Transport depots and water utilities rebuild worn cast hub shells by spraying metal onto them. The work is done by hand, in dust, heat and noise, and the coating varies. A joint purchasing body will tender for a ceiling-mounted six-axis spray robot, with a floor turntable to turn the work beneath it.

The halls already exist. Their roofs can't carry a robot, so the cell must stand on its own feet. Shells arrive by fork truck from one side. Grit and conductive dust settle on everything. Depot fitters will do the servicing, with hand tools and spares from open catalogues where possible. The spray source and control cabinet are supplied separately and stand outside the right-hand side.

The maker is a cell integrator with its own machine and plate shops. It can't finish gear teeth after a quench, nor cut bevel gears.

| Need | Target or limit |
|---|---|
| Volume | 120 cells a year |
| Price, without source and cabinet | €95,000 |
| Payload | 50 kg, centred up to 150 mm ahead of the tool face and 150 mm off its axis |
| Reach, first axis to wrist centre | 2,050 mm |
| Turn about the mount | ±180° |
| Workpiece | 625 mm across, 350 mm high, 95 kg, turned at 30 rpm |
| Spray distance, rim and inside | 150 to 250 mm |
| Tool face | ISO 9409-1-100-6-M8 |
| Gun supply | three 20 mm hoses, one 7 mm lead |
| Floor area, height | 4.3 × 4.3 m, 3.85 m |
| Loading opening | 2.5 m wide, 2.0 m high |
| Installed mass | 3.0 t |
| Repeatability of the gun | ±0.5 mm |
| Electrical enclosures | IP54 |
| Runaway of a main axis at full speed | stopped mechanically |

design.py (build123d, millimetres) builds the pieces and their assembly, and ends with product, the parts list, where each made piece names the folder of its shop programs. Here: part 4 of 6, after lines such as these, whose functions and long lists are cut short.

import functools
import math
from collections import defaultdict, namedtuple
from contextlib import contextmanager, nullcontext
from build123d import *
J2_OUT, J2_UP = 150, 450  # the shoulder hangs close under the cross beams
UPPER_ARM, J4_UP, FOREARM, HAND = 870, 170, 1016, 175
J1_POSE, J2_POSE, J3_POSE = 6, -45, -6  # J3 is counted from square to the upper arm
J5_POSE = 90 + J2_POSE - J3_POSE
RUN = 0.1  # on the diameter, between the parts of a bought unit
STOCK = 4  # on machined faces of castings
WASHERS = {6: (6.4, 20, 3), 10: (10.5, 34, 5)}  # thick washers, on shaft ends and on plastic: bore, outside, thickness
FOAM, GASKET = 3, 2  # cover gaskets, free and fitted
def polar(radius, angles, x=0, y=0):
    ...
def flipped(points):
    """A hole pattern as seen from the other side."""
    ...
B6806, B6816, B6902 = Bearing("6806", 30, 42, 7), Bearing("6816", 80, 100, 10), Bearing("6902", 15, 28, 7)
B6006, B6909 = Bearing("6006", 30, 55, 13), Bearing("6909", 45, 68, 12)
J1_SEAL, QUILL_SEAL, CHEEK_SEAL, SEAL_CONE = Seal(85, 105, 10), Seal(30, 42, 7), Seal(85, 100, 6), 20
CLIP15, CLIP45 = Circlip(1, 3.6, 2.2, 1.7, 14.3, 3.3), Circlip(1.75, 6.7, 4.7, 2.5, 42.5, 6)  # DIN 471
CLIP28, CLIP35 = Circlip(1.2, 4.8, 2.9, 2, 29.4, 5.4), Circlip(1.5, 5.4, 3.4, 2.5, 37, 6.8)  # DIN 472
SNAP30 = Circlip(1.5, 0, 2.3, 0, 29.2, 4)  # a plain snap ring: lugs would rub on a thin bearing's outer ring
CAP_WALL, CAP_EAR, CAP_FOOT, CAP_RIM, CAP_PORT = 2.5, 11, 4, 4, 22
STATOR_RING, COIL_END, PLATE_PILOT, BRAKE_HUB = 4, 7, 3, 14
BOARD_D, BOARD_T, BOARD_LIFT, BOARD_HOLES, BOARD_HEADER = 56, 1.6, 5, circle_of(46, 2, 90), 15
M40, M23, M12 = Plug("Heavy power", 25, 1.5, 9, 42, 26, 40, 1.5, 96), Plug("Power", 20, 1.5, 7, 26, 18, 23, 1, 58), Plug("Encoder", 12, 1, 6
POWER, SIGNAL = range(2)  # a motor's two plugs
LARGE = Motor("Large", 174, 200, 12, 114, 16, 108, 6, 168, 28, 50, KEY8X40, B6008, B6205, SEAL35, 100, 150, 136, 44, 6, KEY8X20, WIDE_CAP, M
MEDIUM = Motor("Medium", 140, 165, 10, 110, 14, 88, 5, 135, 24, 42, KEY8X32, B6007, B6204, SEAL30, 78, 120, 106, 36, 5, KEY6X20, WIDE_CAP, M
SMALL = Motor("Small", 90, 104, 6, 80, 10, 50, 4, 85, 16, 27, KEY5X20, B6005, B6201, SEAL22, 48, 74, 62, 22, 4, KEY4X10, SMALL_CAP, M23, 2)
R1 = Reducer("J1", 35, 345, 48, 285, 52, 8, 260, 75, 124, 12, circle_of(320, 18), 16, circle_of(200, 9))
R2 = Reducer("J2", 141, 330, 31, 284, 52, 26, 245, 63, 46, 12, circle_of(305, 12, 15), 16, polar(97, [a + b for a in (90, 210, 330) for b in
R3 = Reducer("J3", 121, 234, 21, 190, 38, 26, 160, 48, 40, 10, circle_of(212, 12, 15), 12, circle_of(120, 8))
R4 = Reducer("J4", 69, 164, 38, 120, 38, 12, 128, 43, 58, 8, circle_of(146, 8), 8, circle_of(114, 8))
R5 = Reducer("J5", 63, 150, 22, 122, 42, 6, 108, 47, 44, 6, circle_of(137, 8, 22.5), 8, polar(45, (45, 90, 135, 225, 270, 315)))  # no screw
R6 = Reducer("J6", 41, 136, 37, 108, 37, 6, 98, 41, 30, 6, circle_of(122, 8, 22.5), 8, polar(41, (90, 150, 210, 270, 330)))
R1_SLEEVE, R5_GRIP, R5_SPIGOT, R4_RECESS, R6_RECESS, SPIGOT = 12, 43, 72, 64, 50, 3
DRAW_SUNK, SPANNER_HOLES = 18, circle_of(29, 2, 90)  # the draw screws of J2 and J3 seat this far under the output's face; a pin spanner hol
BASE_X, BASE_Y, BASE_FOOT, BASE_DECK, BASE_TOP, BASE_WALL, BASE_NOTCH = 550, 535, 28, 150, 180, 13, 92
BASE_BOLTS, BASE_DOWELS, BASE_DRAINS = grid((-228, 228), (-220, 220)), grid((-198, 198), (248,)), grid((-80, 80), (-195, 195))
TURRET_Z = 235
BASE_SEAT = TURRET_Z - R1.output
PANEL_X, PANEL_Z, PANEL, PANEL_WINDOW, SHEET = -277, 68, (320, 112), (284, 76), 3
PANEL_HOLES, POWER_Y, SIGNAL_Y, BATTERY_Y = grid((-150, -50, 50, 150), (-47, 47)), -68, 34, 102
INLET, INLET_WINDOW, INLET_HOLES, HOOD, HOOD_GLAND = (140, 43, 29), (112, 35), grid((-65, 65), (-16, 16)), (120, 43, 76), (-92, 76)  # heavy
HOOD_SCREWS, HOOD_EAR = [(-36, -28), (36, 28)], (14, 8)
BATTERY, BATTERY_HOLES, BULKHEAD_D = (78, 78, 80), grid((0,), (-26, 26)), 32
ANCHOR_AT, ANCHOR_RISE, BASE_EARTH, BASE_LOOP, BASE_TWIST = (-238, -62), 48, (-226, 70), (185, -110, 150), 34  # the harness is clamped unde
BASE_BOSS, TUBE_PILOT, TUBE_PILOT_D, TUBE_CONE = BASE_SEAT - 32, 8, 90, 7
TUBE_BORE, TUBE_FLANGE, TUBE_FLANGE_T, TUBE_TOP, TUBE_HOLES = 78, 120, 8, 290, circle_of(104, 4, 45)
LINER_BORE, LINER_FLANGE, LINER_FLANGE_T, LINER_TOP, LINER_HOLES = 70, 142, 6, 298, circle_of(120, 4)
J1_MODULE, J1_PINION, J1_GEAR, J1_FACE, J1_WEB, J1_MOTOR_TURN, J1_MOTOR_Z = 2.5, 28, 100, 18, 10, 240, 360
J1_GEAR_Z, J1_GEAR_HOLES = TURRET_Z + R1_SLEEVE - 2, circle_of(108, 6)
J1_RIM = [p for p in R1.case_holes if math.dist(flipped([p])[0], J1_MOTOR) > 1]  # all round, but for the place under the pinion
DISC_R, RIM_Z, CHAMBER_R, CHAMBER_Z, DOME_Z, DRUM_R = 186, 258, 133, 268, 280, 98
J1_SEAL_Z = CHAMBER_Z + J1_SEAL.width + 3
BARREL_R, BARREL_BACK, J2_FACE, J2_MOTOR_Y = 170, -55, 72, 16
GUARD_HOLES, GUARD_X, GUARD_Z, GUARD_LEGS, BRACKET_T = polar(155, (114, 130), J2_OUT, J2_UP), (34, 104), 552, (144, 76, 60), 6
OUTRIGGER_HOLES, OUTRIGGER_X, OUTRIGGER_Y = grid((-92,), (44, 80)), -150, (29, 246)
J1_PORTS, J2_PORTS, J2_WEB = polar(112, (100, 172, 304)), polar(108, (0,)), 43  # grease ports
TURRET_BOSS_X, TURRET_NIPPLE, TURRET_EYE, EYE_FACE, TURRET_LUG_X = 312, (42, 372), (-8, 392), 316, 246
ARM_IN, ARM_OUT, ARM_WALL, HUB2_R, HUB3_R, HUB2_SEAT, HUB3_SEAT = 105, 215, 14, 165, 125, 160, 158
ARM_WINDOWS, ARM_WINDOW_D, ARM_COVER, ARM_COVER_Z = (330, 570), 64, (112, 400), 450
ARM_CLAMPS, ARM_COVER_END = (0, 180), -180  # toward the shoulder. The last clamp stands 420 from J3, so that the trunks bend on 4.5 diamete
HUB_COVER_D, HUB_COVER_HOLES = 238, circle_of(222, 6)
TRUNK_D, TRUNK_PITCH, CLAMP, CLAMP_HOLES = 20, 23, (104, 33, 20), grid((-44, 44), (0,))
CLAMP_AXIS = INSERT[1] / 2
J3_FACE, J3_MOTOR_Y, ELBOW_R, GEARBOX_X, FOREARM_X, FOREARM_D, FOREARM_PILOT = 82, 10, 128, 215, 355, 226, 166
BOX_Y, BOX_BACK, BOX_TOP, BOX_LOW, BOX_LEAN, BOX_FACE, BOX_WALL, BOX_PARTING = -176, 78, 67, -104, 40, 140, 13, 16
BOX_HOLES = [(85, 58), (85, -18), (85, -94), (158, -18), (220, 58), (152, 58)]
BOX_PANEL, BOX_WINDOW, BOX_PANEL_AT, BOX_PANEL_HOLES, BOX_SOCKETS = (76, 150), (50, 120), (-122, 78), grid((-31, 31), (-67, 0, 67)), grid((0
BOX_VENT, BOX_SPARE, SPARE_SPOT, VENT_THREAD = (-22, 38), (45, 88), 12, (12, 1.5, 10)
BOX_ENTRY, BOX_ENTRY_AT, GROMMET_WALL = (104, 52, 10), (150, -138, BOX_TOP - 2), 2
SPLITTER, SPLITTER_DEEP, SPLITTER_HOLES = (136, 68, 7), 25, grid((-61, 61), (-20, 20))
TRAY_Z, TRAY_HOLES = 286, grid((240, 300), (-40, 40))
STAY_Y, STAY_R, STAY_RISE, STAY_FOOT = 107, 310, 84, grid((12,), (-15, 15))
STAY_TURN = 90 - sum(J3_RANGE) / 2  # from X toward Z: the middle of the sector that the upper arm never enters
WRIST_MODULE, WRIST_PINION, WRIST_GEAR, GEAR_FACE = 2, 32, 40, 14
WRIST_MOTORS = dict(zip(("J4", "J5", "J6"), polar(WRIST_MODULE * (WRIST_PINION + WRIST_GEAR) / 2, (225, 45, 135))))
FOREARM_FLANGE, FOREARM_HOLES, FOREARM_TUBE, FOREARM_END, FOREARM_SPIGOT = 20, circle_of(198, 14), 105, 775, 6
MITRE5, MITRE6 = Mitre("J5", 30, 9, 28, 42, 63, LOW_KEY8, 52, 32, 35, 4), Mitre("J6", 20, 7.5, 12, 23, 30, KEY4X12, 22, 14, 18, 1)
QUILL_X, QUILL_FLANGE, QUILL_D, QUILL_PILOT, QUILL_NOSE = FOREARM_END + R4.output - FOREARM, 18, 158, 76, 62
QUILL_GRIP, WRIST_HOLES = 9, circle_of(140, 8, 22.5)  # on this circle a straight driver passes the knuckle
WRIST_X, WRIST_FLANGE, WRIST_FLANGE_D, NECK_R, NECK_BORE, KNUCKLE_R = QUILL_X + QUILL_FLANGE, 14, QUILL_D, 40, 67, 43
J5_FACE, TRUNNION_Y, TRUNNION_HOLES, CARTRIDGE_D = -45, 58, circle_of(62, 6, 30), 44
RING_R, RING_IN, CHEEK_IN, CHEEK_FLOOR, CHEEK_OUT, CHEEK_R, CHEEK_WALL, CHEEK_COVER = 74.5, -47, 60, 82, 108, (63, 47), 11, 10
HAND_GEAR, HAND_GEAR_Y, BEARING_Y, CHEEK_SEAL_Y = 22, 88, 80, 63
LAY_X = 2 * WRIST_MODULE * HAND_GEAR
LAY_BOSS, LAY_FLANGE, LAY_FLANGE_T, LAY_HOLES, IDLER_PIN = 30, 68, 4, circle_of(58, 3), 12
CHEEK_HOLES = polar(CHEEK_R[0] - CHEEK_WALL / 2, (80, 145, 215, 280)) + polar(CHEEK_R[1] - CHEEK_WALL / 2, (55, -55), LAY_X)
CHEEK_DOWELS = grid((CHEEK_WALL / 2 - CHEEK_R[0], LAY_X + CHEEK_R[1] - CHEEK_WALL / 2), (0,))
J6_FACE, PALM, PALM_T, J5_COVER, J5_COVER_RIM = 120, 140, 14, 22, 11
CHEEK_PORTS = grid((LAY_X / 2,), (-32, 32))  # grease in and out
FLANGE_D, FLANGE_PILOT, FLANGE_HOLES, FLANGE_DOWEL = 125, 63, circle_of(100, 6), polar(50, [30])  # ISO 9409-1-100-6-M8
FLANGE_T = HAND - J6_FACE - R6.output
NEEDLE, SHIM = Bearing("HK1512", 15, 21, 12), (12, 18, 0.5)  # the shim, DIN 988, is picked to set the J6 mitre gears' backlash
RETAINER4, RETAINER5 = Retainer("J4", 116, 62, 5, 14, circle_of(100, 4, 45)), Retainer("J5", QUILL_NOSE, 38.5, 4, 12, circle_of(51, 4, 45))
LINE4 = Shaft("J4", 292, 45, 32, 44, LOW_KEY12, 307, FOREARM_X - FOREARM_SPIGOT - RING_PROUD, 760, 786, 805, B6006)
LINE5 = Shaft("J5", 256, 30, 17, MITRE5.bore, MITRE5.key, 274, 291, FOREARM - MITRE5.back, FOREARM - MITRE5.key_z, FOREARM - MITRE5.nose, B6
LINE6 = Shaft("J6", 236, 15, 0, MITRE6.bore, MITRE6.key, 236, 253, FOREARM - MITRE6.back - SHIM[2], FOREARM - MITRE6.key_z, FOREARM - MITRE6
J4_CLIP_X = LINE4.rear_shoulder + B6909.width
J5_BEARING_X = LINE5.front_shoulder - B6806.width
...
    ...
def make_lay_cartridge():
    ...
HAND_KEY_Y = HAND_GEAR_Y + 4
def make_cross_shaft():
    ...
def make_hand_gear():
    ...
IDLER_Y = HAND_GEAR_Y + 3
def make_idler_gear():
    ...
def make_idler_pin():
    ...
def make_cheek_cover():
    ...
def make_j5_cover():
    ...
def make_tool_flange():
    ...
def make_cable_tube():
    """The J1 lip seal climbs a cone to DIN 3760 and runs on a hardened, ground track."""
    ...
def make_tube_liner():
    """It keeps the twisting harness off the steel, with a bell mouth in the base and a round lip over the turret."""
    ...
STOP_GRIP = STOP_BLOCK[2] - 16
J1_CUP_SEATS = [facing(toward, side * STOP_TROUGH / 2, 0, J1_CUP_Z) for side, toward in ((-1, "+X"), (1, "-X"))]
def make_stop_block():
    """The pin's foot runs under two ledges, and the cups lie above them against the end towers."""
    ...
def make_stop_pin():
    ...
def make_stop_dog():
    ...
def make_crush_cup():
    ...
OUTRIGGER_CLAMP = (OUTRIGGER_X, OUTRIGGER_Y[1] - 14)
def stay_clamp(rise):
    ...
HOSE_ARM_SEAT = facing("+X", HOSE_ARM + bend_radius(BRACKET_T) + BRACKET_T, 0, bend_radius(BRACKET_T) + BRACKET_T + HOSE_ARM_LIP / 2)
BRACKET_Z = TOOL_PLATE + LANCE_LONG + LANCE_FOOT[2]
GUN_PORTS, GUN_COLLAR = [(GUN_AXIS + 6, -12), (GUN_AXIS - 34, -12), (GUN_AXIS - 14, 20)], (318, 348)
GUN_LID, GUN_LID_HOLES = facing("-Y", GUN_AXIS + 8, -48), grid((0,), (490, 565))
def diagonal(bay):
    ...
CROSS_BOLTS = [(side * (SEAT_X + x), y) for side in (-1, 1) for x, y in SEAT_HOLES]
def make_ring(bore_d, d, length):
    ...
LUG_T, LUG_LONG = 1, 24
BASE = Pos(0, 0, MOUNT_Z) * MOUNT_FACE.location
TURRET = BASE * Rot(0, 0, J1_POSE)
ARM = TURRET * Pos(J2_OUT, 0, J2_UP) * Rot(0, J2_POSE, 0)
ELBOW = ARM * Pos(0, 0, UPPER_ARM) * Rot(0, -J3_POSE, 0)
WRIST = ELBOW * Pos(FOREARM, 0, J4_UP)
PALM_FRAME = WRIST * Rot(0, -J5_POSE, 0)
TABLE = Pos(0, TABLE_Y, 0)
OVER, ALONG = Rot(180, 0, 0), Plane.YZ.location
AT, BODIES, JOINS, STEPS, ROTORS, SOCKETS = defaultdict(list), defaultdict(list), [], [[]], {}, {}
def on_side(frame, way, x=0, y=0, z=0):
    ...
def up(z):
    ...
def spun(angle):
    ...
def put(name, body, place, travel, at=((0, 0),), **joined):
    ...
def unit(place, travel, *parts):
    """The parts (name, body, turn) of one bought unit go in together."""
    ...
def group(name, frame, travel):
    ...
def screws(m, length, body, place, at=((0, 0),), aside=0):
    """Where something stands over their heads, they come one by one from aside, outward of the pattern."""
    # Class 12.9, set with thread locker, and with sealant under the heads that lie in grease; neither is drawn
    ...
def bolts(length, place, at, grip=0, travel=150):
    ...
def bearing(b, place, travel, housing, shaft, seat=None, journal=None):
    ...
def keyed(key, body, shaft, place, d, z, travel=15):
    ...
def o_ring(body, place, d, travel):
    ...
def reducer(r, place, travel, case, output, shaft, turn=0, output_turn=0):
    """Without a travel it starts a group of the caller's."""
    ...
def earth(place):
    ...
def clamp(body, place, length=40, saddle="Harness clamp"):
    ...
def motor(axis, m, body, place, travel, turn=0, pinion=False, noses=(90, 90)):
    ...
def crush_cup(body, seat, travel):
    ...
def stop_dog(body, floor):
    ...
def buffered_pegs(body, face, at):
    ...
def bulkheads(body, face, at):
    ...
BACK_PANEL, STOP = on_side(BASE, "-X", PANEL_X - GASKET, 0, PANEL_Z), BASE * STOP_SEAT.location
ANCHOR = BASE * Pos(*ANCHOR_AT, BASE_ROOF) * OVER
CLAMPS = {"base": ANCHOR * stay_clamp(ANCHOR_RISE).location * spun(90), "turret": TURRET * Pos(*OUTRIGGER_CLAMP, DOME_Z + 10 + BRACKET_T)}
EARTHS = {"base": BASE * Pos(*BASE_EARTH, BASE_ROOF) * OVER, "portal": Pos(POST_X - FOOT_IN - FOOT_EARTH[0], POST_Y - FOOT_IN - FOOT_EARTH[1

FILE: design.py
def build_base():
    """The J1 reducer is screwed to the turret from its own side, where a driver reaches all round, and then to the base from inside."""
    seat, inlet = TURRET * up(TURRET_Z) * OVER, BACK_PANEL * Pos(POWER_Y, 0)
    put("Base", "portal", BASE, 0)
    with group("cable tube", BASE, 60):
        put("Cable tube", "portal", BASE * up(BASE_SEAT), 0)
        o_ring("portal", BASE * up(BASE_SEAT - TUBE_PILOT / 2), TUBE_PILOT_D, -20)
    screws(6, 16, "portal", BASE * up(BASE_SEAT + TUBE_FLANGE_T), TUBE_HOLES)
    put("J1 stop pin", "stop pin", STOP, 60)
    with group("J1 stop", STOP, 80):
        put("J1 stop block", "portal", STOP, 0)
        for cup in J1_CUP_SEATS:
            crush_cup("portal", STOP * cup.location, [(0, 0, CUP_FLOOR + 5), (0, 40 * cup.y_dir.Z, 0)])
    screws(12, 60, "portal", STOP * up(STOP_GRIP), STOP_BLOCK_HOLES)
    with group("turret", TURRET, 150):
        turret = put("Turret", "turret", TURRET, 0)
        put("Shaft seal 85", "turret", TURRET * up(J1_SEAL_Z) * OVER, 70, press=[turret])
        put("Grease plug", "turret", TURRET * up(DOME_Z), 15, J1_PORTS)
        put("Grease plug", "turret", on_side(TURRET, "-Y", J2_OUT, J2_MOTOR_Y - STOCK, J2_UP), 100, J2_PORTS)
        with group("J1 reducer", seat, 60):
            reducer(R1, seat, 0, "turret", "portal", "centre gear", 0, J1_POSE)
            put("Centre gear", "centre gear", TURRET * up(J1_GEAR_Z) * spun(J1_MOTOR_TURN), 30)
            screws(6, 16, "centre gear", TURRET * up(J1_GEAR_Z + J1_WEB), J1_GEAR_HOLES)
        screws(12, 55, "turret", seat * up(case_grip(R1)), J1_RIM)
        stop_dog("turret", TURRET * J1_DOG_SEAT.offset(-J1_DOG_SUNK).location)
    screws(16, 55, "portal", BASE * up(BASE_BOSS) * OVER, R1.output_holes)
    put("Tube liner", "portal", BASE, -320)
    liner_foot = BASE * up(BASE_BOSS - LINER_FLANGE_T) * OVER
    put("Washer M6", "portal", liner_foot, 20, LINER_HOLES)
    screws(6, 20, "portal", liner_foot * up(WASHERS[6][2]), LINER_HOLES)
    put("Harness anchor", "portal", ANCHOR, 150)
    screws(6, 16, "portal", ANCHOR * up(BRACKET_T), STAY_FOOT)
    clamp("portal", CLAMPS["base"])
    earth(EARTHS["base"])
    motor("J1", LARGE, "turret", TURRET * J1_MOTOR_AXIS.offset(J1_MOTOR_Z).location, 400, 180 / J1_PINION, True, (180, 180))
    put("Base gasket", "portal", BACK_PANEL * up(-GASKET), 30)
    with group("base panel", BACK_PANEL, 40):
        put("Base panel", "portal", BACK_PANEL, 0)
        put("Power inlet", "portal", inlet * up(SHEET), 30)
        screws(4, 12, "portal", inlet * up(SHEET + 4), INLET_HOLES)
        put("Nut M4", "portal", inlet * OVER, 30, INLET_HOLES)
        bulkheads("portal", BACK_PANEL, [(SIGNAL_Y, 0)])
        put("Battery box", "portal", BACK_PANEL * Pos(BATTERY_Y, 0, SHEET), 30)
        screws(4, 12, "portal", BACK_PANEL * Pos(BATTERY_Y, 0) * OVER, BATTERY_HOLES)
    screws(6, 14, "portal", BACK_PANEL * up(SHEET), PANEL_HOLES)


def build_shoulder():
    seat = TURRET * J2_AXIS.offset(J2_FACE).location
    reducer(R2, seat, 200, "turret", "upper arm", "J2 rotor", -90, J2_POSE)
    screws(12, 40, "turret", seat * up(case_grip(R2)), R2.case_holes)
    motor("J2", LARGE, "turret", on_side(TURRET, "-Y", J2_OUT, J2_MOTOR_Y, J2_UP) * spun(90), 360, noses=(0, 0))
    screws(draw_screw(LARGE), 60, "J2 rotor", seat * up(R2.output - DRAW_SUNK))
    put("Motor guard", "turret", on_side(TURRET, "-Y", 0, BARREL_BACK, GUARD_Z) * spun(90), 40)
    screws(8, 16, "turret", on_side(TURRET, "-Y", y=BARREL_BACK - BRACKET_T), GUARD_HOLES)
    put("Outrigger", "turret", TURRET * up(DOME_Z + 10), [(0, 0, 5), (0, 160, 0)])
    screws(8, 16, "turret", TURRET * up(DOME_Z + 10 + BRACKET_T), OUTRIGGER_HOLES)
    clamp("turret", CLAMPS["turret"])
    put("Grease nipple", "turret", on_side(TURRET, "+X", TURRET_BOSS_X, *TURRET_NIPPLE), 30)
    put("Blanking plug", "turret", on_side(TURRET, "+X", EYE_FACE, *TURRET_EYE), 30)
    for cup in J2_CUP_SEATS:
        crush_cup("turret", TURRET * cup.location, [(0, 0, CUP_FLOOR + 5), (80, 0, 0)])
    with group("upper arm", ARM, [(0, 200, 0)]):
        put("Upper arm", "upper arm", ARM, 0)
        stop_dog("upper arm", ARM * J2_DOG_SEAT.offset(-J2_DOG_SUNK).location)
        buffered_pegs("upper arm", on_side(ARM, "-Y", y=ARM_IN), ARM_PEGS)
    for port in ARM_PORTS:
        put("Grease plug", "upper arm", ARM * port.location, 80)
    screws(16, 50, "upper arm", on_side(ARM, "+Y", y=HUB2_SEAT), R2.output_holes)


LINE = on_side(ELBOW, "+X", z=J4_UP)
STAY = ELBOW * STAY_SEAT.location
JUNCTION, ENTRY = on_side(ELBOW, "-Y", y=BOX_Y - GASKET), ELBOW * Pos(*BOX_ENTRY_AT)
CLAMPS["stay"] = STAY * stay_clamp(STAY_RISE).location * spun(90)


def build_elbow():
    seat = on_side(ELBOW, "+Y", y=J3_FACE)
    with group("elbow", seat, -120):
        put("Elbow housing", "forearm", ELBOW, 0)
        for port in (*GEARBOX_PORTS, J3_PORT):
            put("Grease plug", "forearm", ELBOW * port.location, 20)
        put("Grease plug", "forearm", ELBOW * BOX_FLOOR.location, 200, BOX_DRAINS)
        buffered_pegs("forearm", seat, J3_PEGS)
        reducer(R3, seat, 120, "forearm", "upper arm", "J3 rotor", 180, J3_POSE)
        screws(10, 30, "forearm", seat * up(case_grip(R3)), R3.case_holes)
        for axis, turn, nose in (("J4", 180, 270), ("J5", 90, 45), ("J6", 180, 270)):
            place = on_side(ELBOW, "-X", GEARBOX_X, WRIST_MOTORS[axis][0], J4_UP + WRIST_MOTORS[axis][1]) * spun(turn)
            motor(axis, SMALL, "forearm", place, 120, 180 / WRIST_PINION, True, (nose, 90))
        motor("J3", MEDIUM, "forearm", on_side(ELBOW, "-Y", y=J3_MOTOR_Y) * spun(180), 270, noses=(180, 180))
        screws(draw_screw(MEDIUM), 70, "J3 rotor", seat * up(R3.output - DRAW_SUNK))
    screws(12, 45, "upper arm", on_side(ARM, "+Y", 0, HUB3_SEAT, UPPER_ARM), R3.output_holes)


def line_gear(line, shaft, inner_body=None):
    place, body = LINE * up(line.gear_x), f"{line.name} shaft"
    keyed(line.key, body, shaft, LINE, line.seat, rear_key(line))
    if not line.nests:
        return put(f"{line.name} gear", body, place, -40, press=[shaft])
    with group(f"{line.name} gear", place, -130):
        gear = put(f"{line.name} gear", body, place, 0, press=[shaft])
        bearing(line.nests, place * up(J6_BEARING_IN * (line is LINE5)), -30, body, inner_body, gear)  # its inner ring slides onto the next shaft
        if line is LINE5:
            put("Bore circlip 35", body, place * up(J6_BEARING_IN - CLIP35.t), -20)


def retain(r, body, place, travel):
    put(f"{r.name} bearing retainer", body, place, travel)
    screws(r.screw, r.length, body, place * up(SHEET), r.holes)


def build_forearm():
    """The tubes pass their lip seals before their keys go in, with a fitting sleeve over the keyseat. Each gear is pressed on with the far end of its own shaft on the anvil:
    the J4 tube's stands out of the forearm until the reducer goes on, and a forked anvil takes the J5 tube's behind the J6 mitre gear."""
    flange, end, centre = LINE * up(FOREARM_X), LINE * up(FOREARM_END), LINE * up(FOREARM) * OVER
    quill_at = LINE * up(FOREARM + QUILL_X)
    with group("forearm", LINE, 150):
        forearm = put("Forearm", "forearm", flange, 0)
        o_ring("forearm", flange * up(-FOREARM_SPIGOT / 2), FOREARM_PILOT, -20)
        for place in (LINE * up(J4_SEALS_X[0]) * OVER, LINE * up(J4_SEALS_X[1])):
            put("Shaft seal 45", "forearm", place, 70, press=[forearm])
        for port in FOREARM_PORTS:
            put("Grease plug", "forearm", flange * port.location, 20)
        with group("J4 tube", LINE, -480):
            tube4 = put("J4 tube", "J4 shaft", LINE * up(LINE4.start), 0)
            put("Shaft circlip 45", "J4 shaft", LINE * up(J4_CLIP_X), -70)
            bearing(B6909, LINE * up(LINE4.rear_shoulder), -70, "forearm", "J4 shaft", forearm, tube4)
        retain(RETAINER4, "forearm", LINE * up(LINE4.rear_shoulder) * OVER, 60)
        line_gear(LINE4, tube4, "J5 shaft")
        keyed(LINE4.key, "J4 shaft", tube4, LINE, LINE4.seat, LINE4.front_key, [(0, 0, 8), (50, 0, 0)])
        reducer(R4, end, 60, "forearm", "wrist", "J4 shaft")
        screws(8, 45, "forearm", end * up(case_grip(R4)), R4.case_holes)
        with group("quill", LINE, 620):
            quill = put("Quill", "wrist", quill_at, 0)
            o_ring("wrist", quill_at * up(QUILL_RING_Z), QUILL_PILOT, 150)
            put("Quill seal", "wrist", quill_at * up(QUILL_SEAL.width + 1 - SPIGOT) * OVER, 30, press=[quill])
            with group("J5 tube", LINE, 720):
                tube5 = put("J5 tube", "J5 shaft", LINE * up(LINE5.start), 0)
                put("Needle bearing", "J5 shaft", LINE * up(LINE5.end - NEEDLE.width), 30, press=[tube5])
                put("Snap ring 30", "J5 shaft", LINE * up(J5_BEARING_X - SNAP30.t), 50)
                bearing(B6806, LINE * up(J5_BEARING_X), 50, "wrist", "J5 shaft", quill, tube5)
            retain(RETAINER5, "wrist", LINE * up(LINE5.front_shoulder), 50)
            keyed(LINE5.key, "J5 shaft", tube5, LINE, LINE5.seat, LINE5.front_key)
            put("J5 mitre gear", "J5 shaft", centre, -40, press=[tube5])
            with group("J6 shaft", LINE, 780):
                shaft6 = put("J6 shaft", "J6 shaft", LINE * up(LINE6.start), 0)
                put("Shim 12", "J6 shaft", LINE * up(LINE6.front_shoulder), 30)
                keyed(LINE6.key, "J6 shaft", shaft6, LINE, LINE6.seat, LINE6.front_key)
                put("J6 mitre gear", "J6 shaft", centre, -40, press=[shaft6])
        screws(8, 20, "wrist", quill_at * up(QUILL_GRIP), R4.output_holes)
        put("Shaft circlip 15", "J6 shaft", LINE * up(J6_CLIPS[1]), -50)
        line_gear(LINE5, tube5, "J6 shaft")
        put("Shaft circlip 15", "J6 shaft", LINE * up(J6_CLIPS[0] + RUN), -40)
        line_gear(LINE6, shaft6)
        put("Wrist housing", "wrist", WRIST, [(200, 0, 0)])
        screws(8, 30, "wrist", LINE * up(FOREARM + WRIST_X + WRIST_FLANGE), WRIST_HOLES)
    screws(10, 35, "forearm", flange * up(FOREARM_FLANGE), FOREARM_HOLES)


MESH = 180 / MITRE6.teeth
TOOL = on_side(PALM_FRAME, "+X", HAND)


def cartridge(name, housing, body, place, spin):
    with group(name.lower(), place, 110):
        put(name, housing, place, 0)
        if housing == "wrist":
            o_ring(housing, place * up(TRUNNION_RING_Y), CARTRIDGE_D, -40)
        with group(body, place, 90):
            shaft = put("Cross shaft", body, spin, 0)
            bearing(B6902, place * up(BEARING_Y - B6902.width), 50, housing, body, None, shaft)
            keyed(MITRE6.key, body, shaft, spin, MITRE6.bore, HAND_KEY_Y)
            put("Hand gear", body, spin, 40, press=[shaft])
        bearing(B6902, place * up(MITRE6.back), -40, housing, body, None, shaft)
        keyed(MITRE6.key, body, shaft, spin, MITRE6.bore, MITRE6.key_z, 50)
        put("J6 mitre gear", body, spin, -30, press=[shaft])


def build_hand():
    seat, cheek, lay = on_side(PALM_FRAME, "+Y", y=R5_Y), on_side(PALM_FRAME, "+Y"), on_side(PALM_FRAME, "+Y", LAY_X)
    cross, phase = on_side(WRIST, "+Y"), MESH + J5_POSE
    put("Grease plug", "wrist", WRIST * WRIST_PORT.location, 40)
    put("Hand housing", "hand", PALM_FRAME, [(220, 0, 0)])
    put("Grease plug", "hand", PALM_FRAME * LAY_PORT.location, 60)
    with group("J5 reducer", seat, -90):
        turn = J5_POSE + 180 / MITRE5.teeth
        *_, shaft = reducer(R5, seat, 0, "hand", "wrist", "J5 input", turn, J5_POSE)
        keyed(MITRE5.key, "J5 input", shaft, seat * spun(turn), MITRE5.bore, -R5_Y - MITRE5.key_z, [(0, 0, 4), (40, 0, 0)])
        put("J5 mitre gear", "J5 input", cheek * spun(turn) * OVER, -40, press=[shaft])
    screws(8, 55, "wrist", on_side(WRIST, "-Y", y=J5_FACE - R5_GRIP), R5.output_holes)
    put("J5 cover", "hand", seat * OVER, 30)
    screws(6, 45, "hand", seat * OVER * up(J5_COVER_RIM), R5.case_holes)
    cartridge("Trunnion", "wrist", "cross shaft", cross, cross * spun(MESH))
    screws(6, 35, "wrist", cross * up(BEARING_Y), TRUNNION_HOLES)
    put("Cheek seal", "hand", cheek * up(CHEEK_SEAL_Y), 70, press=["Hand housing-1"])
    bearing(B6816, cross * up(BEARING_Y - B6816.width), 60, "hand", "wrist", None, "Trunnion-1")  # its outer ring slides; the J5 reducer locates the hand
    cartridge("Lay cartridge", "hand", "lay shaft", lay, lay * spun(phase))
    screws(4, 12, "hand", lay * up(CHEEK_FLOOR + LAY_FLANGE_T), LAY_HOLES)
    put("Dowel 4x16", "hand", cheek * up(CHEEK_OUT - 9), 30, CHEEK_DOWELS, press=["Hand housing-1"])
    with group("cheek cover", cheek, 40):  # its rim is too narrow for a groove and takes liquid flange sealant
        idler = cheek * Pos(LAY_X / 2, 0)
        cover = put("Cheek cover", "hand", cheek * up(CHEEK_OUT), 0)
        pin = put("Idler pin", "hand", idler, -30, press=[cover])
        with group("idler", idler, -30):
            gear = put("Idler gear", "idler", idler * spun(180 / HAND_GEAR - phase), 0)
            bearing(B6902, idler * up(IDLER_Y), 30, "idler", "hand", gear, pin)
            put("Bore circlip 28", "idler", idler * up(IDLER_Y + B6902.width), 20)
        put("Shaft circlip 15", "hand", idler * up(IDLER_Y - CLIP15.t), -20)
        put("Grease plug", "hand", cheek * up(CHEEK_OUT + CHEEK_COVER), 20, CHEEK_PORTS)
    screws(4, 16, "hand", cheek * up(CHEEK_OUT + CHEEK_COVER - 3), CHEEK_HOLES)
    palm = on_side(PALM_FRAME, "+X", J6_FACE)
    with group("J6 reducer", palm, 60):
        *_, shaft = reducer(R6, palm, 0, "hand", "flange", "J6 input", -J5_POSE)
        keyed(MITRE6.key, "J6 input", shaft, palm * spun(-J5_POSE), MITRE6.bore, LAY_X - J6_FACE + MITRE6.key_z, [(0, 0, 5), (-30, 0, 0)])
        put("J6 mitre gear", "J6 input", palm * up(LAY_X - J6_FACE) * spun(-J5_POSE), -30, press=[shaft])
    screws(6, 40, "hand", palm * up(case_grip(R6)), R6.case_holes)
    put("Tool flange", "flange", TOOL * up(-FLANGE_T), 30)
    screws(8, 16, "flange", TOOL * up(-9), R6.output_holes)

def close_covers():
    cover, lid, slant = on_side(ARM, "+Y", 0, ARM_OUT, ARM_COVER_Z), on_side(ARM, "+Y", 0, ARM_OUT, UPPER_ARM), ELBOW * BOX_SLANT.offset(GASKET).location
    put("Hub cover", "upper arm", lid, 30)
    screws(6, 12, "upper arm", lid * up(SHEET), HUB_COVER_HOLES)
    put("Arm cover", "upper arm", cover, 30)
    screws(6, 12, "upper arm", cover * Pos(0, ARM_COVER_END, SHEET), CLAMP_HOLES)
    for along in ARM_CLAMPS:
        clamp("upper arm", cover * Pos(0, along, SHEET), 45)
    put("Harness stay", "forearm", STAY, 140)
    screws(6, 14, "forearm", STAY * up(BRACKET_T), STAY_FOOT)
    clamp("forearm", CLAMPS["stay"])
    put("Harness splitter", "forearm", ENTRY, [(0, 0, SPLITTER_DEEP + 2), (0, -90, 0)])
    screws(5, 16, "forearm", ENTRY * up(SPLITTER[2]), SPLITTER_HOLES)
    put("Vent plug", "forearm", ELBOW * box_front(*BOX_VENT).location, 30)
    screws(5, 8, "forearm", ELBOW * SPARE_SEAT.location, [BOX_SPARE])  # it keeps a thread for the user's gear clean
    put("Elbow gasket", "forearm", slant * up(-GASKET), 30)
    with group("elbow panel", slant, 40):
        put("Elbow panel", "forearm", slant, 0)
        bulkheads("forearm", slant, BOX_SOCKETS)
    screws(4, 12, "forearm", slant * up(SHEET), BOX_PANEL_HOLES)
    put("Bulkhead cap", "forearm", slant * up(SHEET), 30, BOX_SOCKETS)
    put("Junction gasket", "forearm", JUNCTION * up(-GASKET), 30)
    put("Junction cover", "forearm", JUNCTION, 30)
    screws(5, 14, "forearm", JUNCTION * up(SHEET), BOX_HOLES)


CLEAT = on_side(Location(), "+X", HOSE_CLEAT_X, PLATE_T / 2 - CROSS_Y, HOSE_CLEAT_Z)
CLAMPS["beam"] = CLEAT * Pos(*HOSE_CLEAT_CLAMP) * OVER
CLAMPS["hanger"] = ELBOW * Pos(*HANGER_CLAMP, TRAY_Z + TRAY_T) * OVER * spun(90)
HOSE_FORK = on_side(PALM_FRAME, "-X", J6_FACE + BRACKET_T)
CLAMPS["hand"] = HOSE_FORK * HOSE_ARM_SEAT.location


def fit_spray_gear():
    tray = ELBOW * up(TRAY_Z)
    with group("hose tray", tray, 60):
        put("Hose tray", "forearm", tray, 0)
        put("Hose grommet", "forearm", on_side(tray, "+X", TRAY_X[1] + bend_radius(TRAY_T), TRAY_PORT[0], TRAY_T + bend_radius(TRAY_T) + TRAY_PORT[1]), 20, snap=["Hose tray-1"])
        put("Hose hanger", "forearm", tray * up(TRAY_T), 30)
        screws(6, 12, "forearm", tray * OVER, flipped(HANGER_HOLES))
        clamp("forearm", CLAMPS["hanger"])
        put("Harness grommet", "forearm", tray * Pos(TRAY_CLAMP[0], TRUNK_PORT[0]), 20, snap=["Hose tray-1"])
        clamp("forearm", tray * Pos(*TRAY_CLAMP, TRAY_T), 45)
        put("Nut M6", "forearm", tray * OVER, 20, flipped(TRAY_CLAMP_HOLES))
    screws(8, 16, "forearm", tray * up(TRAY_T), TRAY_HOLES)
    put("Hose arm", "hand", HOSE_FORK, [(0, 0, -20), (60, 0, 0)])
    screws(6, 20, "hand", HOSE_FORK * OVER, HOSE_ARM_HOLES)
    clamp("hand", CLAMPS["hand"], saddle="Hose clamp")
    put("Dowel 8x16", "flange", TOOL * up(-9), 30, FLANGE_DOWEL, press=["Tool flange-1"])
    with group("lance", TOOL, 40):
        adaptor = put("Tool plate", "flange", TOOL, 0)
        lance = put("Lance", "flange", TOOL * Pos(LANCE_OUT, 0, TOOL_PLATE), 30, weld=[adaptor])
        put("Lance foot", "flange", TOOL * Pos(LANCE_OUT, 0, TOOL_PLATE + LANCE_LONG), 30, weld=[lance])
    screws(8, 20, "flange", TOOL * up(TOOL_PLATE), FLANGE_HOLES)
    put("Gun bracket", "flange", TOOL * up(BRACKET_Z), 30)
    screws(8, 16, "flange", TOOL * Pos(LANCE_OUT, 0, BRACKET_Z + BRACKET_T), LANCE_HOLES)
    gun = put("Spray gun", "flange", TOOL, [(60, 0, 0)])
    screws(8, 20, "flange", on_side(TOOL, "-X", GUN_SIDE - BRACKET_T), flipped(GUN_HOLES))
    put("Spray gun lid", "flange", TOOL, [(0, -30, 0)])
    screws(6, 20, "flange", TOOL * GUN_LID.offset(12).location, GUN_LID_HOLES)
    put("Hose clip", "flange", TOOL, -60, clamp=[gun])
    put("Bulkhead plug", "portal", BACK_PANEL * Pos(SIGNAL_Y, 0, SHEET), [(0, 0, 30), (0, -300, 0)])
    put("Power hood", "portal", BACK_PANEL * Pos(POWER_Y, 0, SHEET), [(0, 0, 30), (-500, 0, 0)])
    put("Cap screw M6x20", "portal", BACK_PANEL * Pos(POWER_Y, 0, SHEET + INLET[2] + HOOD_EAR[1]), [(0, 0, 95), (0, -300, 0)], HOOD_SCREWS)
    clamp("portal", CLAMPS["beam"])


# Each bay starts at a post's face: x along it, y up, z into the booth. All welds are MAG fillets.
SIDES = [(name, spun(turn) * Pos(-BAYS[name] / 2, out) * Rot(90, 0, 0), turn != 180) for name, turn, out in (("End", 0, POST_Y), ("Side", -90, POST_X), ("End", 180, POST_Y), ("Side", 90, POST_X))]
BEAM_MID, RAIL_MID, SEAT_Z = BEAM_LOW + CHANNEL[0] / 2, sum(RAIL_Z) / 2, BEAM_LOW + CHANNEL[2]


def ends(name, bay):
    return (bay, 1), (bay * Pos(BAYS[name], 0) * Rot(0, 180, 0), -1)


def knee_top(end):
    return end * Pos(BEAM_LOW - KNEE_Z, BEAM_LOW) * spun(-90) * OVER


def inward(end, side, height, depth):
    """On the booth's side of a joint."""
    return end * Pos(0, height, side * depth) * Rot(90 - 90 * side, 0, 0)


def erect_posts():
    for k, (x, y) in enumerate(((-POST_X, POST_Y), (POST_X, POST_Y), (POST_X, -POST_Y), (-POST_X, -POST_Y))):
        foot_at = Pos(x, y) * spun(-90 - 90 * k) * Pos(FOOT_IN, FOOT_IN)
        with group(f"post {k + 1}", foot_at, 100):
            foot = put("Foot plate", "portal", foot_at, 0)
            post = put("Post", "portal", Pos(x, y), 50, weld=[foot])
            for (name, bay, braced), which in ((SIDES[k], 0), (SIDES[k - 1], 1)):
                end, side = ends(name, bay)[which]
                plates = [("Fin plate", BEAM_MID, -(CHANNEL[1] + GUSSET_T) / 2), ("Corbel", BEAM_LOW, 0), ("Knee gusset", KNEE_Z, 0)]
                plates += [("Rod gusset", ROD_Z[1], 0), ("Foot gusset", 0, 0), ("Rail cleat", RAIL_MID, RAIL_IN - GUSSET_T / 2)] * braced
                for plate_name, height, depth in plates:
                    put(plate_name, "portal", end * Pos(0, height, side * depth), [(100, 0, 0)], weld=[post])
        for p in ANCHORS:  # the studs are drawn from the floor up
            put("Anchor stud", "portal", foot_at * up(STUD), 60, [p])
            put("Nut M20", "portal", foot_at * up(FOOT_T), 60, [p])


def close_bay(k, name, bay, braced):
    beam_at = bay * Pos(BAYS[name] / 2, BEAM_MID, -CHANNEL[1] / 2) * ALONG
    with group(f"beam {k}", bay, [(0, 450, 0)]):
        beam = put(f"{name} beam", "portal", beam_at, 0)
        for end, _ in ends(name, bay):
            put("Knee gusset", "portal", knee_top(end), [(50, 0, 0)], weld=[beam])
        for along in (-CROSS_Y, CROSS_Y) * (name == "Side"):
            seat_at = bay * Pos(BAYS[name] / 2 + along, SEAT_Z, POST_X - SEAT_X) * Rot(-90, 0, 90)
            seat = put("Beam seat", "portal", seat_at, [(-100, 0, 0)], weld=[beam])
            for y in (-110, 110):
                put("Seat rib", "portal", on_side(seat_at, "-Y", 0, y, SEAT[2]), [(-300, 0, 0)], weld=[beam, seat])
        outer = CROSS_Y + (SEAT[1] + BEAM_WALLS["Long"]) / 2
        for size, along in (("Long", -outer), ("Short", 0), ("Long", outer)) * (name == "Side"):
            put(f"{size} beam wall", "portal", bay * Pos(BAYS[name] / 2 + along, BEAM_MID, CHANNEL[1] / 2 - PLATE_T), 250, weld=[beam])
    for end, side in ends(name, bay):
        bolts(30, inward(end, side, BEAM_MID, CHANNEL[2] - CHANNEL[1] / 2), FIN_HOLES)
        knee = end * Pos((BEAM_LOW - KNEE_Z) / 2, (BEAM_LOW + KNEE_Z) / 2) * spun(45) * Rot(0, 90 - 90 * side, 0) * up(GUSSET_T / 2)
        put("Knee brace", "portal", knee * Pos(0, -KNEE[0] / 2) * ALONG, [(0, 100, 0)])
        bolts(25, knee * up(KNEE[1]), [(s * (KNEE_SPAN / 2 - hole), 0) for s in (-1, 1) for hole in KNEE_HOLES])
    if not braced:
        return
    for end, side in ends(name, bay):
        tie = end * Pos(ROD_U, ROD_Z[1], GUSSET_T / 2) * spun(-math.degrees(math.asin((ROD_Z[1] - ROD_Z[0]) / diagonal(name))))
        rod = tie * Pos(ROD_START, 0, PLATE_T / 2) * ALONG
        with group(f"tie {k}{'ab'[side < 0]}", tie, 100):
            buckle = put("Turnbuckle", "portal", rod * up(UPPER_ROD) * spun(90), 0)
            upper = put("Upper tie rod", "portal", rod, -30, weld=[buckle])
            lower = put(f"{name} tie rod", "portal", rod * up(UPPER_ROD + BUCKLE), 30, weld=[buckle])
            put("Rod lug", "portal", tie, 30, weld=[upper])
            put("Rod lug", "portal", tie * Pos(diagonal(name), 0) * spun(180), 30, weld=[lower])
        bolts(30, tie * up(PLATE_T), [(0, 0), (diagonal(name), 0)])
    with group(f"rail {k}", bay, 120):
        low = put(f"{name} rail", "portal", bay * Pos(RAIL_GAP, RAIL_Z[0], RAIL_IN) * ALONG, 0)
        rungs = [put("Rail upright", "portal", on_side(bay, "+Y", BAYS[name] * n / 5, RAIL_Z[0] + RAIL / 2, RAIL_IN) * spun(90), 30, weld=[low]) for n in range(1, 5)]
        rungs += [put("Rail end", "portal", end * Pos(0, RAIL_MID, side * (RAIL_IN + PLATE_T / 2)), 60, weld=[low]) for end, side in ends(name, bay)]
        put(f"{name} rail", "portal", bay * Pos(RAIL_GAP, RAIL_Z[1], RAIL_IN) * ALONG, [(30, 0, 0)], weld=rungs)
    for end, side in ends(name, bay):
        bolts(30, inward(end, side, RAIL_MID, RAIL_IN + PLATE_T), RAIL_HOLES)


def lay_cross_beams():
    low = SEAT_Z + SEAT[2]
    beams = [spun(turn) * Pos(0, CROSS_Y) for turn in (0, 180)]
    for k, beam in enumerate(beams):
        with group(f"cross beam {k + 1}", beam, 300):
            lower = put("Lower flange", "portal", beam * up(low + PLATE_T / 2) * ALONG, 0)
            middle = beam * up(low + PLATE_T + CROSS_WEB / 2) * ALONG
            web = put("Cross beam web", "portal", middle, [(0, 30, 0)], weld=[lower])
            upper = put("Upper flange", "portal", beam * up(PORTAL_TOP - PLATE_T / 2) * ALONG, [(0, 30, 0)], weld=[web])
            for side in (-1, 1):
                put("Cross beam end", "portal", middle * up(side * (CROSS_LONG + PLATE_T) / 2), 30 * side, weld=[web])
                put("Cross beam gusset", "portal", beam * Pos(side * CROSS_LONG / 2, CROSS_FLANGE / 2, PORTAL_TOP - PLATE_T / 2) * Rot(0, 90 + 90 * side, 0), [(0, 30, 0)], weld=[upper])
            if beam is beams[-1]:  # the front one
                put("Hose cleat", "portal", CLEAT, [(100, 0, 0)], weld=[web])
        for side in (-1, 1):
            bolts(50, beam * up(low + PLATE_T), [p for p in CROSS_BOLTS if p[1] * side > 0], PLATE_T + SEAT[2], [(0, 0, 100), (0, side * 200, 0), (0, 0, 250)])
    with group("mount", Location(), 100):
        mount = put("Mount plate", "portal", up(MOUNT_Z), 0)
        for beam in beams:
            put("Mount pad", "portal", beam * up(PORTAL_TOP + PAD[2] / 2) * ALONG, [(0, -30, 0)], weld=[mount])
        for pin, at in zip(("Round", "Diamond"), BASE_DOWELS):
            put(f"{pin} locating pin", "portal", BASE, 30, [at], press=[mount])
    for beam in beams:
        bolts(70, beam * up(MOUNT_Z), PAD_HOLES, PAD[2] + PLATE_T)


def set_turntable():
    unit(TABLE, 100, ("Turntable frame", "portal", 0), ("Turntable disc", "table", 0))
    put("Bowl", "table", TABLE * up(FLOOR_T), 60, rests=["Turntable disc-1"])


def lay_out():
    erect_posts()
    for k, side in enumerate(SIDES):
        close_bay(k + 1, *side)
    earth(EARTHS["portal"])
    lay_cross_beams()
    with group("robot", BASE, 400):
        build_base()
        build_shoulder()
        build_elbow()
        build_forearm()
        build_hand()
        close_covers()
    screws(20, 55, "portal", BASE * up(BASE_FOOT), BASE_BOLTS, 130)
    fit_spray_gear()
    set_turntable()


# ======== Cables and hoses. A run is a list of corners, each on the body that carries it; the corners are rounded as widely as the legs allow.
BLACK, GREY, EARTH = "black rubber", "#55565c plastic", "green plastic"
SUPPLY_D, SIGNALS_D, TABLE_LEAD_D, GUN_LEAD_D, SIGNAL_D, CORE_D, STRAND = 28, 20, 12, 7, 5, 2, 13
HOSE_LAY = (90, -54), (318, 270), (262, 317), (255, 120)  # how the bundle is turned at the two ends of each free run
GUN_LEAD_OUT, GUN_SOCKET, TIE_D, ON_BEAMS = 19, (GUN_SIDE + 14, -36), 5, PORTAL_TOP + 24
TIES = [(1, 1, "black", 45), (1, 2, "black", 45), (2, 11, "white", 0), (3, 4, "white", 0)]  # run, station, colour, tail; only two on the loop that hangs from the beam


def via(body, frame, *corners):
    return [(body, (frame * Pos(*p)).position) for p in corners]


def cable(d, finish, run):
    legs = [b - a for (_, a), (_, b) in zip(run, run[1:])]
    ways = [leg.normalized() for leg in legs]
    turns = [0, *(math.tan(math.radians(a.get_angle(b)) / 2) + 1e-6 for a, b in zip(ways, ways[1:])), 0]
    room = [leg.length / (a + b) for leg, a, b in zip(legs, turns, turns[1:])]
    stations = [(*run[0], ways[0])]
    for (body, corner), turn, before, after, radius in zip(run[1:], turns[1:], ways, ways[1:], map(min, room, room[1:])):
        crown = corner + (after - before) * radius * (1 + turn ** 2 - math.hypot(1, turn)) / (2 * turn)
        for station in ((corner - before * radius * turn, before), *[(crown, (before + after).normalized())] * (turn > 0.45), (corner + after * radius * turn, after)):
            if min((station[0] - stations[-1][1]).length, (station[0] - run[-1][1]).length) > d / 2:
                stations.append((body, *station))
    stations.append((*run[-1], ways[-1]))
    return {"d": d, "finish": finish, "through": [[body, [round(v, 2) for v in p], [round(v, 4) for v in heading]] for body, p, heading in stations]}


def strand(run, lay, angle, out=STRAND):
    """One line of a bundle; the run's first and last corner only give it its heading."""
    ways, laid = [(b - a).normalized() for (_, a), (_, b) in zip(run, run[1:])], []
    side = ways[0].cross(Vector(0, 0, 1)).normalized().rotate(Axis((0, 0, 0), ways[0]), lay[0] + angle)
    for (body, corner), before, after in zip(run[1:], ways, ways[1:]):
        mitre = side - before * side.dot(after) / (1 + before.dot(after))
        side = (mitre - after * mitre.dot(after)).rotate(Axis((0, 0, 0), after), (lay[1] - lay[0]) / (len(run) - 3))
        laid.append((body, corner + mitre * out))
    return laid


def plugged(axis, use, lead):
    m, body, _ = ROTORS[axis]
    p = m.plugs[use]
    return via(body, SOCKETS[axis, use], (p.long, 0, p.high), (p.long + lead, 0, p.high))


def motor_leads(axis):
    m, body, place = ROTORS[axis]
    stub, gap, aside = m.side / 2 - m.plug.stub_length, m.brake_d / 2 + 2.7, m.plug.stub / 2 - 2.5
    port = cap_port(m.cap).location
    phases = [via(body, place, (stub, s, m.socket_z + 6), (gap, s, m.socket_z - 1), (*hole, m.brake_z + m.brake / 6), (*hole, m.housing_z + COIL_END))
              for s, hole in zip((m.wire, 0, -m.wire), polar(gap, m.lead_turns))]
    brake = [via(body, place, (stub, aside, z), (gap, aside, z), (math.sqrt(m.brake_d ** 2 / 4 - aside ** 2), aside, z - 1)) for z in (m.socket_z - 1.5, m.socket_z + 1.5)]
    encoder = via(body, place * up(m.cap_z) * port, (0, 0, -M12.stub_length)) + via(body, place * up(m.cap_z), (BOARD_HEADER, 0, CAP_PORT), (BOARD_HEADER, 0, BOARD_LIFT + BOARD_T))
    return [cable(m.wire, f"{colour} plastic", run) for colour, run in zip(("red", "white", "black"), phases)] + [cable(CORE_D, "blue plastic", run) for run in brake] + [cable(3, GREY, encoder)]


def through_j1(start, lane, x, y):
    """From a socket of the base panel through the anchor's clamp, round the slack loop, to a place in the cable tube. Some 1.3 m lie free between this clamp and the turret's,
    so half a turn twists them 140 degrees a metre. The motors' own leads are tied to the clamp"""
    (along, across, z), (front, near, far), (aside, rise) = (BASE.inverse() * CLAMPS["base"] * up(CLAMP_AXIS)).position, BASE_LOOP, lane
    a, b, _ = Vector(x, y).rotate(Axis.Z, -BASE_TWIST)
    return (via("portal", BACK_PANEL, (*start, -11)) + via("portal", BASE, *[(along + u, across + aside, z + rise) for u in (-52, -12, 12, 40)])
            + via("portal", BASE, (0, near + (aside + a) / 2, z + b), (front - a, near + a, z + b), (front - x, far - x, z + y), (x, far - x, z + y), (x, y, z + y)))


TREFOIL_TURN, TRUNK_BENDS = 162, [(374, -166, 29, 344), (357, -139, 32, 328), (372, -120, 41, 352)]  # over the J1 tube: each trunk's height, and its corner behind the J2 stop
TRUNK_LIFT = 14  # past the last clamp on the upper arm they rise clear of the cover's screws


def trunk(k):
    """Up the J1 tube in trefoil, in a loop over the shoulder, along the upper arm and in a loop over the J3 axis to the stay. Only these loops flex.
    From the stay on the trunks lie in the sector that the upper arm never enters: there they cross its plane, pass under the tray and rise to the splitter."""
    s, (x, y), clamp_z, arm_y = k * TRUNK_PITCH, polar(12, [TREFOIL_TURN - 120 * k])[0], DOME_Z + 10 + BRACKET_T + CLAMP_AXIS, ARM_OUT + SHEET + CLAMP_AXIS
    (out, held), (rise, *swerve), turn = OUTRIGGER_CLAMP, TRUNK_BENDS[k + 1], math.radians(STAY_TURN)
    cross, side, tray_z, end = TRAY_CLAMP[0] + s, TRUNK_PORT[0] - 29, TRAY_Z + TRAY_T + CLAMP_AXIS, BOX_ENTRY_AT[0] + s
    free, stay_y = ARM_COVER_Z - ARM_CLAMPS[0], (ELBOW.inverse() * CLAMPS["stay"] * up(CLAMP_AXIS)).position.Y
    return (through_j1((SIGNAL_Y - 6 if k == 1 else POWER_Y + s + 11, 0), (s, 0), x, y)
            + via("turret", TURRET, (x, y, rise), swerve, (out + s, 125, clamp_z), (out + s, held - 10, clamp_z), (out + s, held + 10, clamp_z),
                  (out + s, held + 100 - s, clamp_z), (235, 300 - s, 345), (235, 316 - s, 470))
            + via("upper arm", ARM, (0.7 * s + 30, 310 - 0.7 * s, 60), (s, arm_y, 190), (s, arm_y, 250), (s, arm_y, free + 15), (s, arm_y, free + 50), (s, arm_y + TRUNK_LIFT, 680))
            + via("upper arm", ELBOW, (1.1 * s - 86, 272, -40)) + via("forearm", ELBOW, (0.4 * s + 10, 266, 94 - s))
            + via("forearm", CLAMPS["stay"], (-s, -50, CLAMP_AXIS), (-s, -12, CLAMP_AXIS), (-s, 40, CLAMP_AXIS))
            + via("forearm", ELBOW, (cross, stay_y, cross * math.tan(turn) - s / math.cos(turn)), (cross, stay_y, tray_z + 75), (cross, TRAY_CLAMP[1] + 30, tray_z), (cross, side, tray_z),
                  (cross, side, tray_z - 3 * TRUNK_D), (cross, side, 158 - s), (end, side, 158 - s), (end, side, SPLITTER_TOP)))


SPLITTER_TOP = BOX_ENTRY_AT[2] + SPLITTER[2]
TURRET_LEADS = [  # axis, plug, diameter, straight behind the plug, corners, place in the tube
    ("J1", POWER, 16, 70, [(-114, 42, 730), (-50, -28, 730), (-55, -41, 384)], (-16, -14.5)),
    ("J2", POWER, 16, 60, [(16, -150, 690), (-30, 20, 790), (-33, -15, 426)], (21, -6.5)),
    ("J1", SIGNAL, SIGNAL_D, 110, [(-36, -44, 640), (-32, -46, 390)], (3, -27)),
    ("J2", SIGNAL, SIGNAL_D, 30, [(30, -200, 470), (22, -120, 660), (-20, -10, 700), (-25, -32, 420)], (11, -25)),
]
ELBOW_LEADS = [  # the same, with the place on the splitter
    ("J3", POWER, 10, 46, [(0, -150, 108), (107, -150, 108)], (107, -150)),
    ("J3", SIGNAL, SIGNAL_D, 42, [(-122, -172, 8), (-92, -165, -80), (-76, -100, -80), (-108, -95, 0), (-92, -112, 92), (0, -138, 92), (107, -138, 92)], (107, -138)),
    ("J4", POWER, 8, 28, [], (179, -114)),
    ("J4", SIGNAL, SIGNAL_D, 22, [(-8, -96, 89), (-8, -128, 89), (107, -128, 91)], (107, -128)),
    ("J5", POWER, 8, 14, [(-30, 0, 158), (-30, -116, 158), (-30, -116, 99), (118, -116, 99)], (118, -116)),
    ("J5", SIGNAL, SIGNAL_D, 34, [(-20, -137, 165), (-20, -137, 100), (118, -137, 100)], (118, -137)),
    ("J6", POWER, 8, 40, [(191, -130, 110)], (191, -130)),
    ("J6", SIGNAL, SIGNAL_D, 24, [(-10, -129, 100), (118, -129, 100)], (118, -129)),
]


def over_the_portal(lane):
    """From the cabinets outside the right bay, over the side beam and along the rear cross beam."""
    out, on, z = 1925 + lane, 1800 + lane, ON_BEAMS
    return [(out, 600, 24), (out, 880, 24), (out, 830, 1500), (out + 25, 1330, z + 140), (on, 1100, z), (on, CROSS_Y - lane, z), (1150, CROSS_Y - lane, z)]


def hose_runs():
    """The hoses lie along the rear cross beam and cross to their clamp behind the front one. From there they hang in a slack loop to the hanger, long enough for the whole turn of J1.
    They pass the tray's port, loop to the clamp on the hand, and loop once more to the gun.
    These two loops are 1.7 and 1.25 m long. While the gun sprays they sag to 0.6 and 0.44 m at the lowest, above the bowl's rim at 0.36 m."""
    above, (bend, *_, drop), (behind, ahead), (over, below) = over_the_portal(-46), at_beam(0), at_hanger(0), at_hand(0)
    across, lane = HOSE_CLEAT_X - CLAMP_AXIS, above[-1][1]
    lying = via("portal", Location(), (above[0][0], 0, above[0][2]), *above, (across, lane, ON_BEAMS), (across, 0, ON_BEAMS))
    hanging = via("forearm", Location(), (815, -290, 2400), (880, -115, 2110), (775, 385, 1965), (595, 765, 2060))
    hanging += via("forearm", ELBOW, (HANGER_CLAMP[0] - 325, HANGER_CLAMP[1], TRAY_Z - 12))
    wrist = via("forearm", ELBOW, (385, -237, 262), (455, -237, 352), (690, -128, 356))
    wrist += via("hand", PALM_FRAME, (215, -194, 188), (350, -160, -150), (390, 113, -170), (245, 293, -110), (-5, 328, -60))
    gun = via("flange", PALM_FRAME, (545, 475, 150), (545, 440, -40), (400, 200, -10)) + via("flange", TOOL, (GUN_PORTS[2][0], 0, GUN_COLLAR[0] - 100))
    return lying + [bend], [drop, *hanging, behind], [ahead, *wrist, over], [below] + gun


def at_beam(aside, out=CLAMP_AXIS):
    rise = ON_BEAMS - HOSE_CLEAT_Z - HOSE_CLEAT_CLAMP[1]
    return via("portal", CLAMPS["beam"], *[(aside, down, out) for down in (aside - rise, -12, 12, 40)])


def at_hanger(aside):
    x, y = HANGER_CLAMP
    return via("forearm", ELBOW, *[(x + u, y + aside, TRAY_Z + TRAY_T - CLAMP_AXIS) for u in (-20, 70)])


def at_hand(aside):
    return via("hand", CLAMPS["hand"], (aside, 100, CLAMP_AXIS), (aside, -160, CLAMP_AXIS))


def spray_hose(k):
    (lying, hanging, wrist, gun), s = (strand(run, lay, 120 * k) for run, lay in zip(hose_runs(), HOSE_LAY)), k * TRUNK_PITCH
    return lying + at_beam(-s) + hanging + at_hanger(s) + wrist + at_hand(-s) + gun + via("flange", TOOL, *[(*GUN_PORTS[-1 - k], z) for z in (GUN_COLLAR[0] - 100 - s / 2, GUN_COLLAR[0])])


def gun_lead():
    """The gun's control lead is tied to the hoses, and passes over their clamp on the beam. Its spare length lies in a bight behind the hand and in a wider loop beside theirs."""
    (lying, hanging, wrist, gun), beside = (strand(run, lay, 180, GUN_LEAD_OUT) for run, lay in zip(hose_runs(), HOSE_LAY)), (CLAMP[0] + GUN_LEAD_D) / 2 + 1
    held = at_hanger(-beside) + via("forearm", ELBOW, (370, -272, 266), (425, -252, 266), (462, -272, 368), (562, -199, 377))
    bight, loop = via("hand", PALM_FRAME, (-50, -130, 398), (50, -125, 330), (110, 0, 300), (150, 0, 245), (190, -150, 258)), via("hand", PALM_FRAME, (235, 358, -80), (-40, 380, -70))
    lying += at_beam(0, CLAMP[1] + GUN_LEAD_D / 2 + 1)
    return (lying + hanging + held + bight + wrist[3:-2] + loop + via("hand", CLAMPS["hand"], (beside, 135, CLAMP_AXIS), (beside, -160, CLAMP_AXIS)) + gun
            + via("flange", TOOL, *[(*GUN_SOCKET, z) for z in (GUN_COLLAR[0] - 130, GUN_TOP)]))


def hose_tie(station, colour, tail):
    """A cable tie round the bundle."""
    body, centre, heading = station
    r = STRAND + (TRUNK_D + TIE_D) / 2
    across = Plane(centre, x_dir=Vector(heading).cross(Vector(1, 0, 0)), z_dir=heading)
    return cable(TIE_D, f"{colour} plastic", via(body, across.location, (r, 0), (r, r), (-r, r), (-r, -r), (r, -r), (r, tail and r + tail)))


def table_lead():
    """From the cabinets past the rear post, along the rear rail, and over the floor to the turntable."""
    z, back = TABLE_LEAD_D / 2, POST_Y - 100
    return via("portal", Location(), (1885, 1000, z), (1885, 1200, z), (1660, 1450, 170), (1540, back, 250), (1150, back, z), (400, back, z), (-200, back, 190), (-470, back - 20, 130), (-450, back - 200, z),
               (-100, 1300, z), (-100, TABLE_Y + FLOOR_PLATE / 2, z))


def harness():
    cables = [lead for axis in ROTORS for lead in motor_leads(axis)] + [cable(TABLE_LEAD_D, BLACK, table_lead())]
    level = MOUNT_Z + MOUNT_SKIM - PANEL_Z
    power = via("portal", Location(), *over_the_portal(0), (1020, 375, 3460), (860, 375, 3270), (330, 340, 3130)) + via("portal", BACK_PANEL, *[(POWER_Y + HOOD_GLAND[0] - lead, 0, SHEET + HOOD_GLAND[1]) for lead in (130, 0)])
    signals = via("portal", Location(), *over_the_portal(32), (1050, 375, 3440), (875, 375, 3235), (330, 375, 3110), (-SIGNAL_Y, 375, 3135), (-SIGNAL_Y, 375, level)) + via("portal", BACK_PANEL, (SIGNAL_Y, 0, SHEET + 76))
    cables += [cable(SUPPLY_D, BLACK, power), cable(SIGNALS_D, BLACK, signals)]
    cables.append(cable(3, "red plastic", via("portal", BACK_PANEL, (BATTERY_Y, 0, SHEET), (BATTERY_Y, 0, -40), (SIGNAL_Y + 12, 0, -40), (SIGNAL_Y + 12, 0, -11))))
    starts = [((POWER_Y - 40, 0), (-62, 0)), ((POWER_Y + 40, 8), (20, -29)), ((SIGNAL_Y, 13), (34, -36)), ((SIGNAL_Y + 7, 11), (42, -36))]  # on the sockets, and round the clamp
    for (axis, p, d, lead, corners, place), start in zip(TURRET_LEADS, starts):
        cables.append(cable(d, BLACK, plugged(axis, p, lead) + via("turret", TURRET, *corners, (*place, LINER_TOP + 8)) + through_j1(*start, *place)[::-1]))
    cables += [cable(TRUNK_D, GREY, trunk(k)) for k in (-1, 0, 1)]
    cables += [cable(d, BLACK, plugged(axis, p, lead) + via("forearm", ELBOW, *corners, (*place, SPLITTER_TOP))) for axis, p, d, lead, corners, place in ELBOW_LEADS]
    for k, (u, v) in enumerate(BOX_SOCKETS):
        outlet = via("forearm", ENTRY, *[(24 * k - 40, BOX_PANEL_AT[0] - BOX_ENTRY_AT[1], -SPLITTER_DEEP - lead) for lead in (14, 0)])
        cables.append(cable(3, GREY, via("forearm", ELBOW * BOX_SLANT.offset(GASKET).location, (u, v, -11), (u, v, -20)) + outlet))
    barrel = (LUG_LONG, 0, 3.5)
    cables.append(cable(4, EARTH, via("portal", EARTHS["base"], barrel, (48, 0, 3.5), (48, 0, 50), (0, 10, 50)) + via("portal", BACK_PANEL, (POWER_Y + 50, -13, -42), (POWER_Y + 50, -13, -11))))
    cables.append(cable(6, EARTH, via("portal", EARTHS["portal"], barrel, (90, 0, 3.5)) + via("portal", Location(), (1720, 1400, 3), (1860, 1150, 3), (1860, 1000, 3))))
    bundles = [cable(TRUNK_D, BLACK, run)["through"] for run in hose_runs()]
    return cables + [cable(TRUNK_D, BLACK, spray_hose(k)) for k in (-1, 0, 1)] + [cable(GUN_LEAD_D, BLACK, gun_lead())] + [hose_tie(bundles[run][k], *kind) for run, k, *kind in TIES]


def placed(name, part):
    return [place * part for place in AT[name]]


if __name__ == "__main__":
    lay_out()
    assembly = Compound(children=[
        *placed("Base", make_base()),  # Base
        *placed("Turret", make_turret()),  # Turret
        *placed("Upper arm", make_upper_arm()),  # Upper arm
        *placed("Elbow housing", make_elbow_housing()),  # Elbow housing
        *placed("Forearm", make_forearm()),  # Forearm
        *placed("Wrist housing", make_wrist_housing()),  # Wrist housing
        *placed("Hand housing", make_hand_housing()),  # Hand housing
        *placed("Cable tube", make_cable_tube()),  # Cable tube
        *placed("Tube liner", make_tube_liner()),  # Tube liner
        *placed("J1 stop block", make_stop_block()),  # J1 stop block
        *placed("J1 stop pin", make_stop_pin()),  # J1 stop pin
        *placed("Stop dog", make_stop_dog()),  # Stop dog
        *placed("Crush cup", make_crush_cup()),  # Crush cup
        *placed("Stop buffer", make_ring(*BUFFER)),  # Stop buffer
        *placed("Centre gear", make_centre_gear()),  # Centre gear
        *placed("J1 pinion", make_pinion(*J1_PINION_SIZES)),  # J1 pinion
        *placed("J4 pinion", make_pinion(*PINION_SIZES["J4"])),  # J4 pinion
        *placed("J5 pinion", make_pinion(*PINION_SIZES["J5"])),  # J5 pinion
        *placed("J6 pinion", make_pinion(*PINION_SIZES["J6"])),  # J6 pinion
        *placed("J4 gear", make_line_gear(LINE4)),  # J4 gear
        *placed("J5 gear", make_line_gear(LINE5)),  # J5 gear

        *placed("J6 gear", make_line_gear(LINE6)),  # J6 gear
        *placed("J4 tube", make_line_shaft(LINE4)),  # J4 tube
        *placed("J5 tube", make_line_shaft(LINE5)),  # J5 tube
        *placed("J6 shaft", make_line_shaft(LINE6)),  # J6 shaft
        *placed("Quill", make_quill()),  # Quill
        *placed("J4 bearing retainer", make_retainer(RETAINER4)),  # J4 bearing retainer
        *placed("J5 bearing retainer", make_retainer(RETAINER5)),  # J5 bearing retainer
        *placed("Trunnion", make_trunnion()),  # Trunnion
        *placed("Lay cartridge", make_lay_cartridge()),  # Lay cartridge
        *placed("Cross shaft", make_cross_shaft()),  # Cross shaft
        *placed("Hand gear", make_hand_gear()),  # Hand gear
        *placed("Idler gear", make_idler_gear()),  # Idler gear
        *placed("Idler pin", make_idler_pin()),  # Idler pin
        *placed("Cheek cover", make_cheek_cover()),  # Cheek cover
        *placed("J5 cover", make_j5_cover()),  # J5 cover
        *placed("Tool flange", make_tool_flange()),  # Tool flange
        *placed("Large front shield", make_front_shield(LARGE)),  # Large front shield
        *placed("Large rear housing", make_rear_housing(LARGE)),  # Large rear housing
        *placed("Large motor shaft", make_motor_shaft(LARGE)),  # Large motor shaft
        *placed("Large end plate", make_end_plate(LARGE)),  # Large end plate
        *placed("Medium front shield", make_front_shield(MEDIUM)),  # Medium front shield
        *placed("Medium rear housing", make_rear_housing(MEDIUM)),  # Medium rear housing
        *placed("Medium motor shaft", make_motor_shaft(MEDIUM)),  # Medium motor shaft
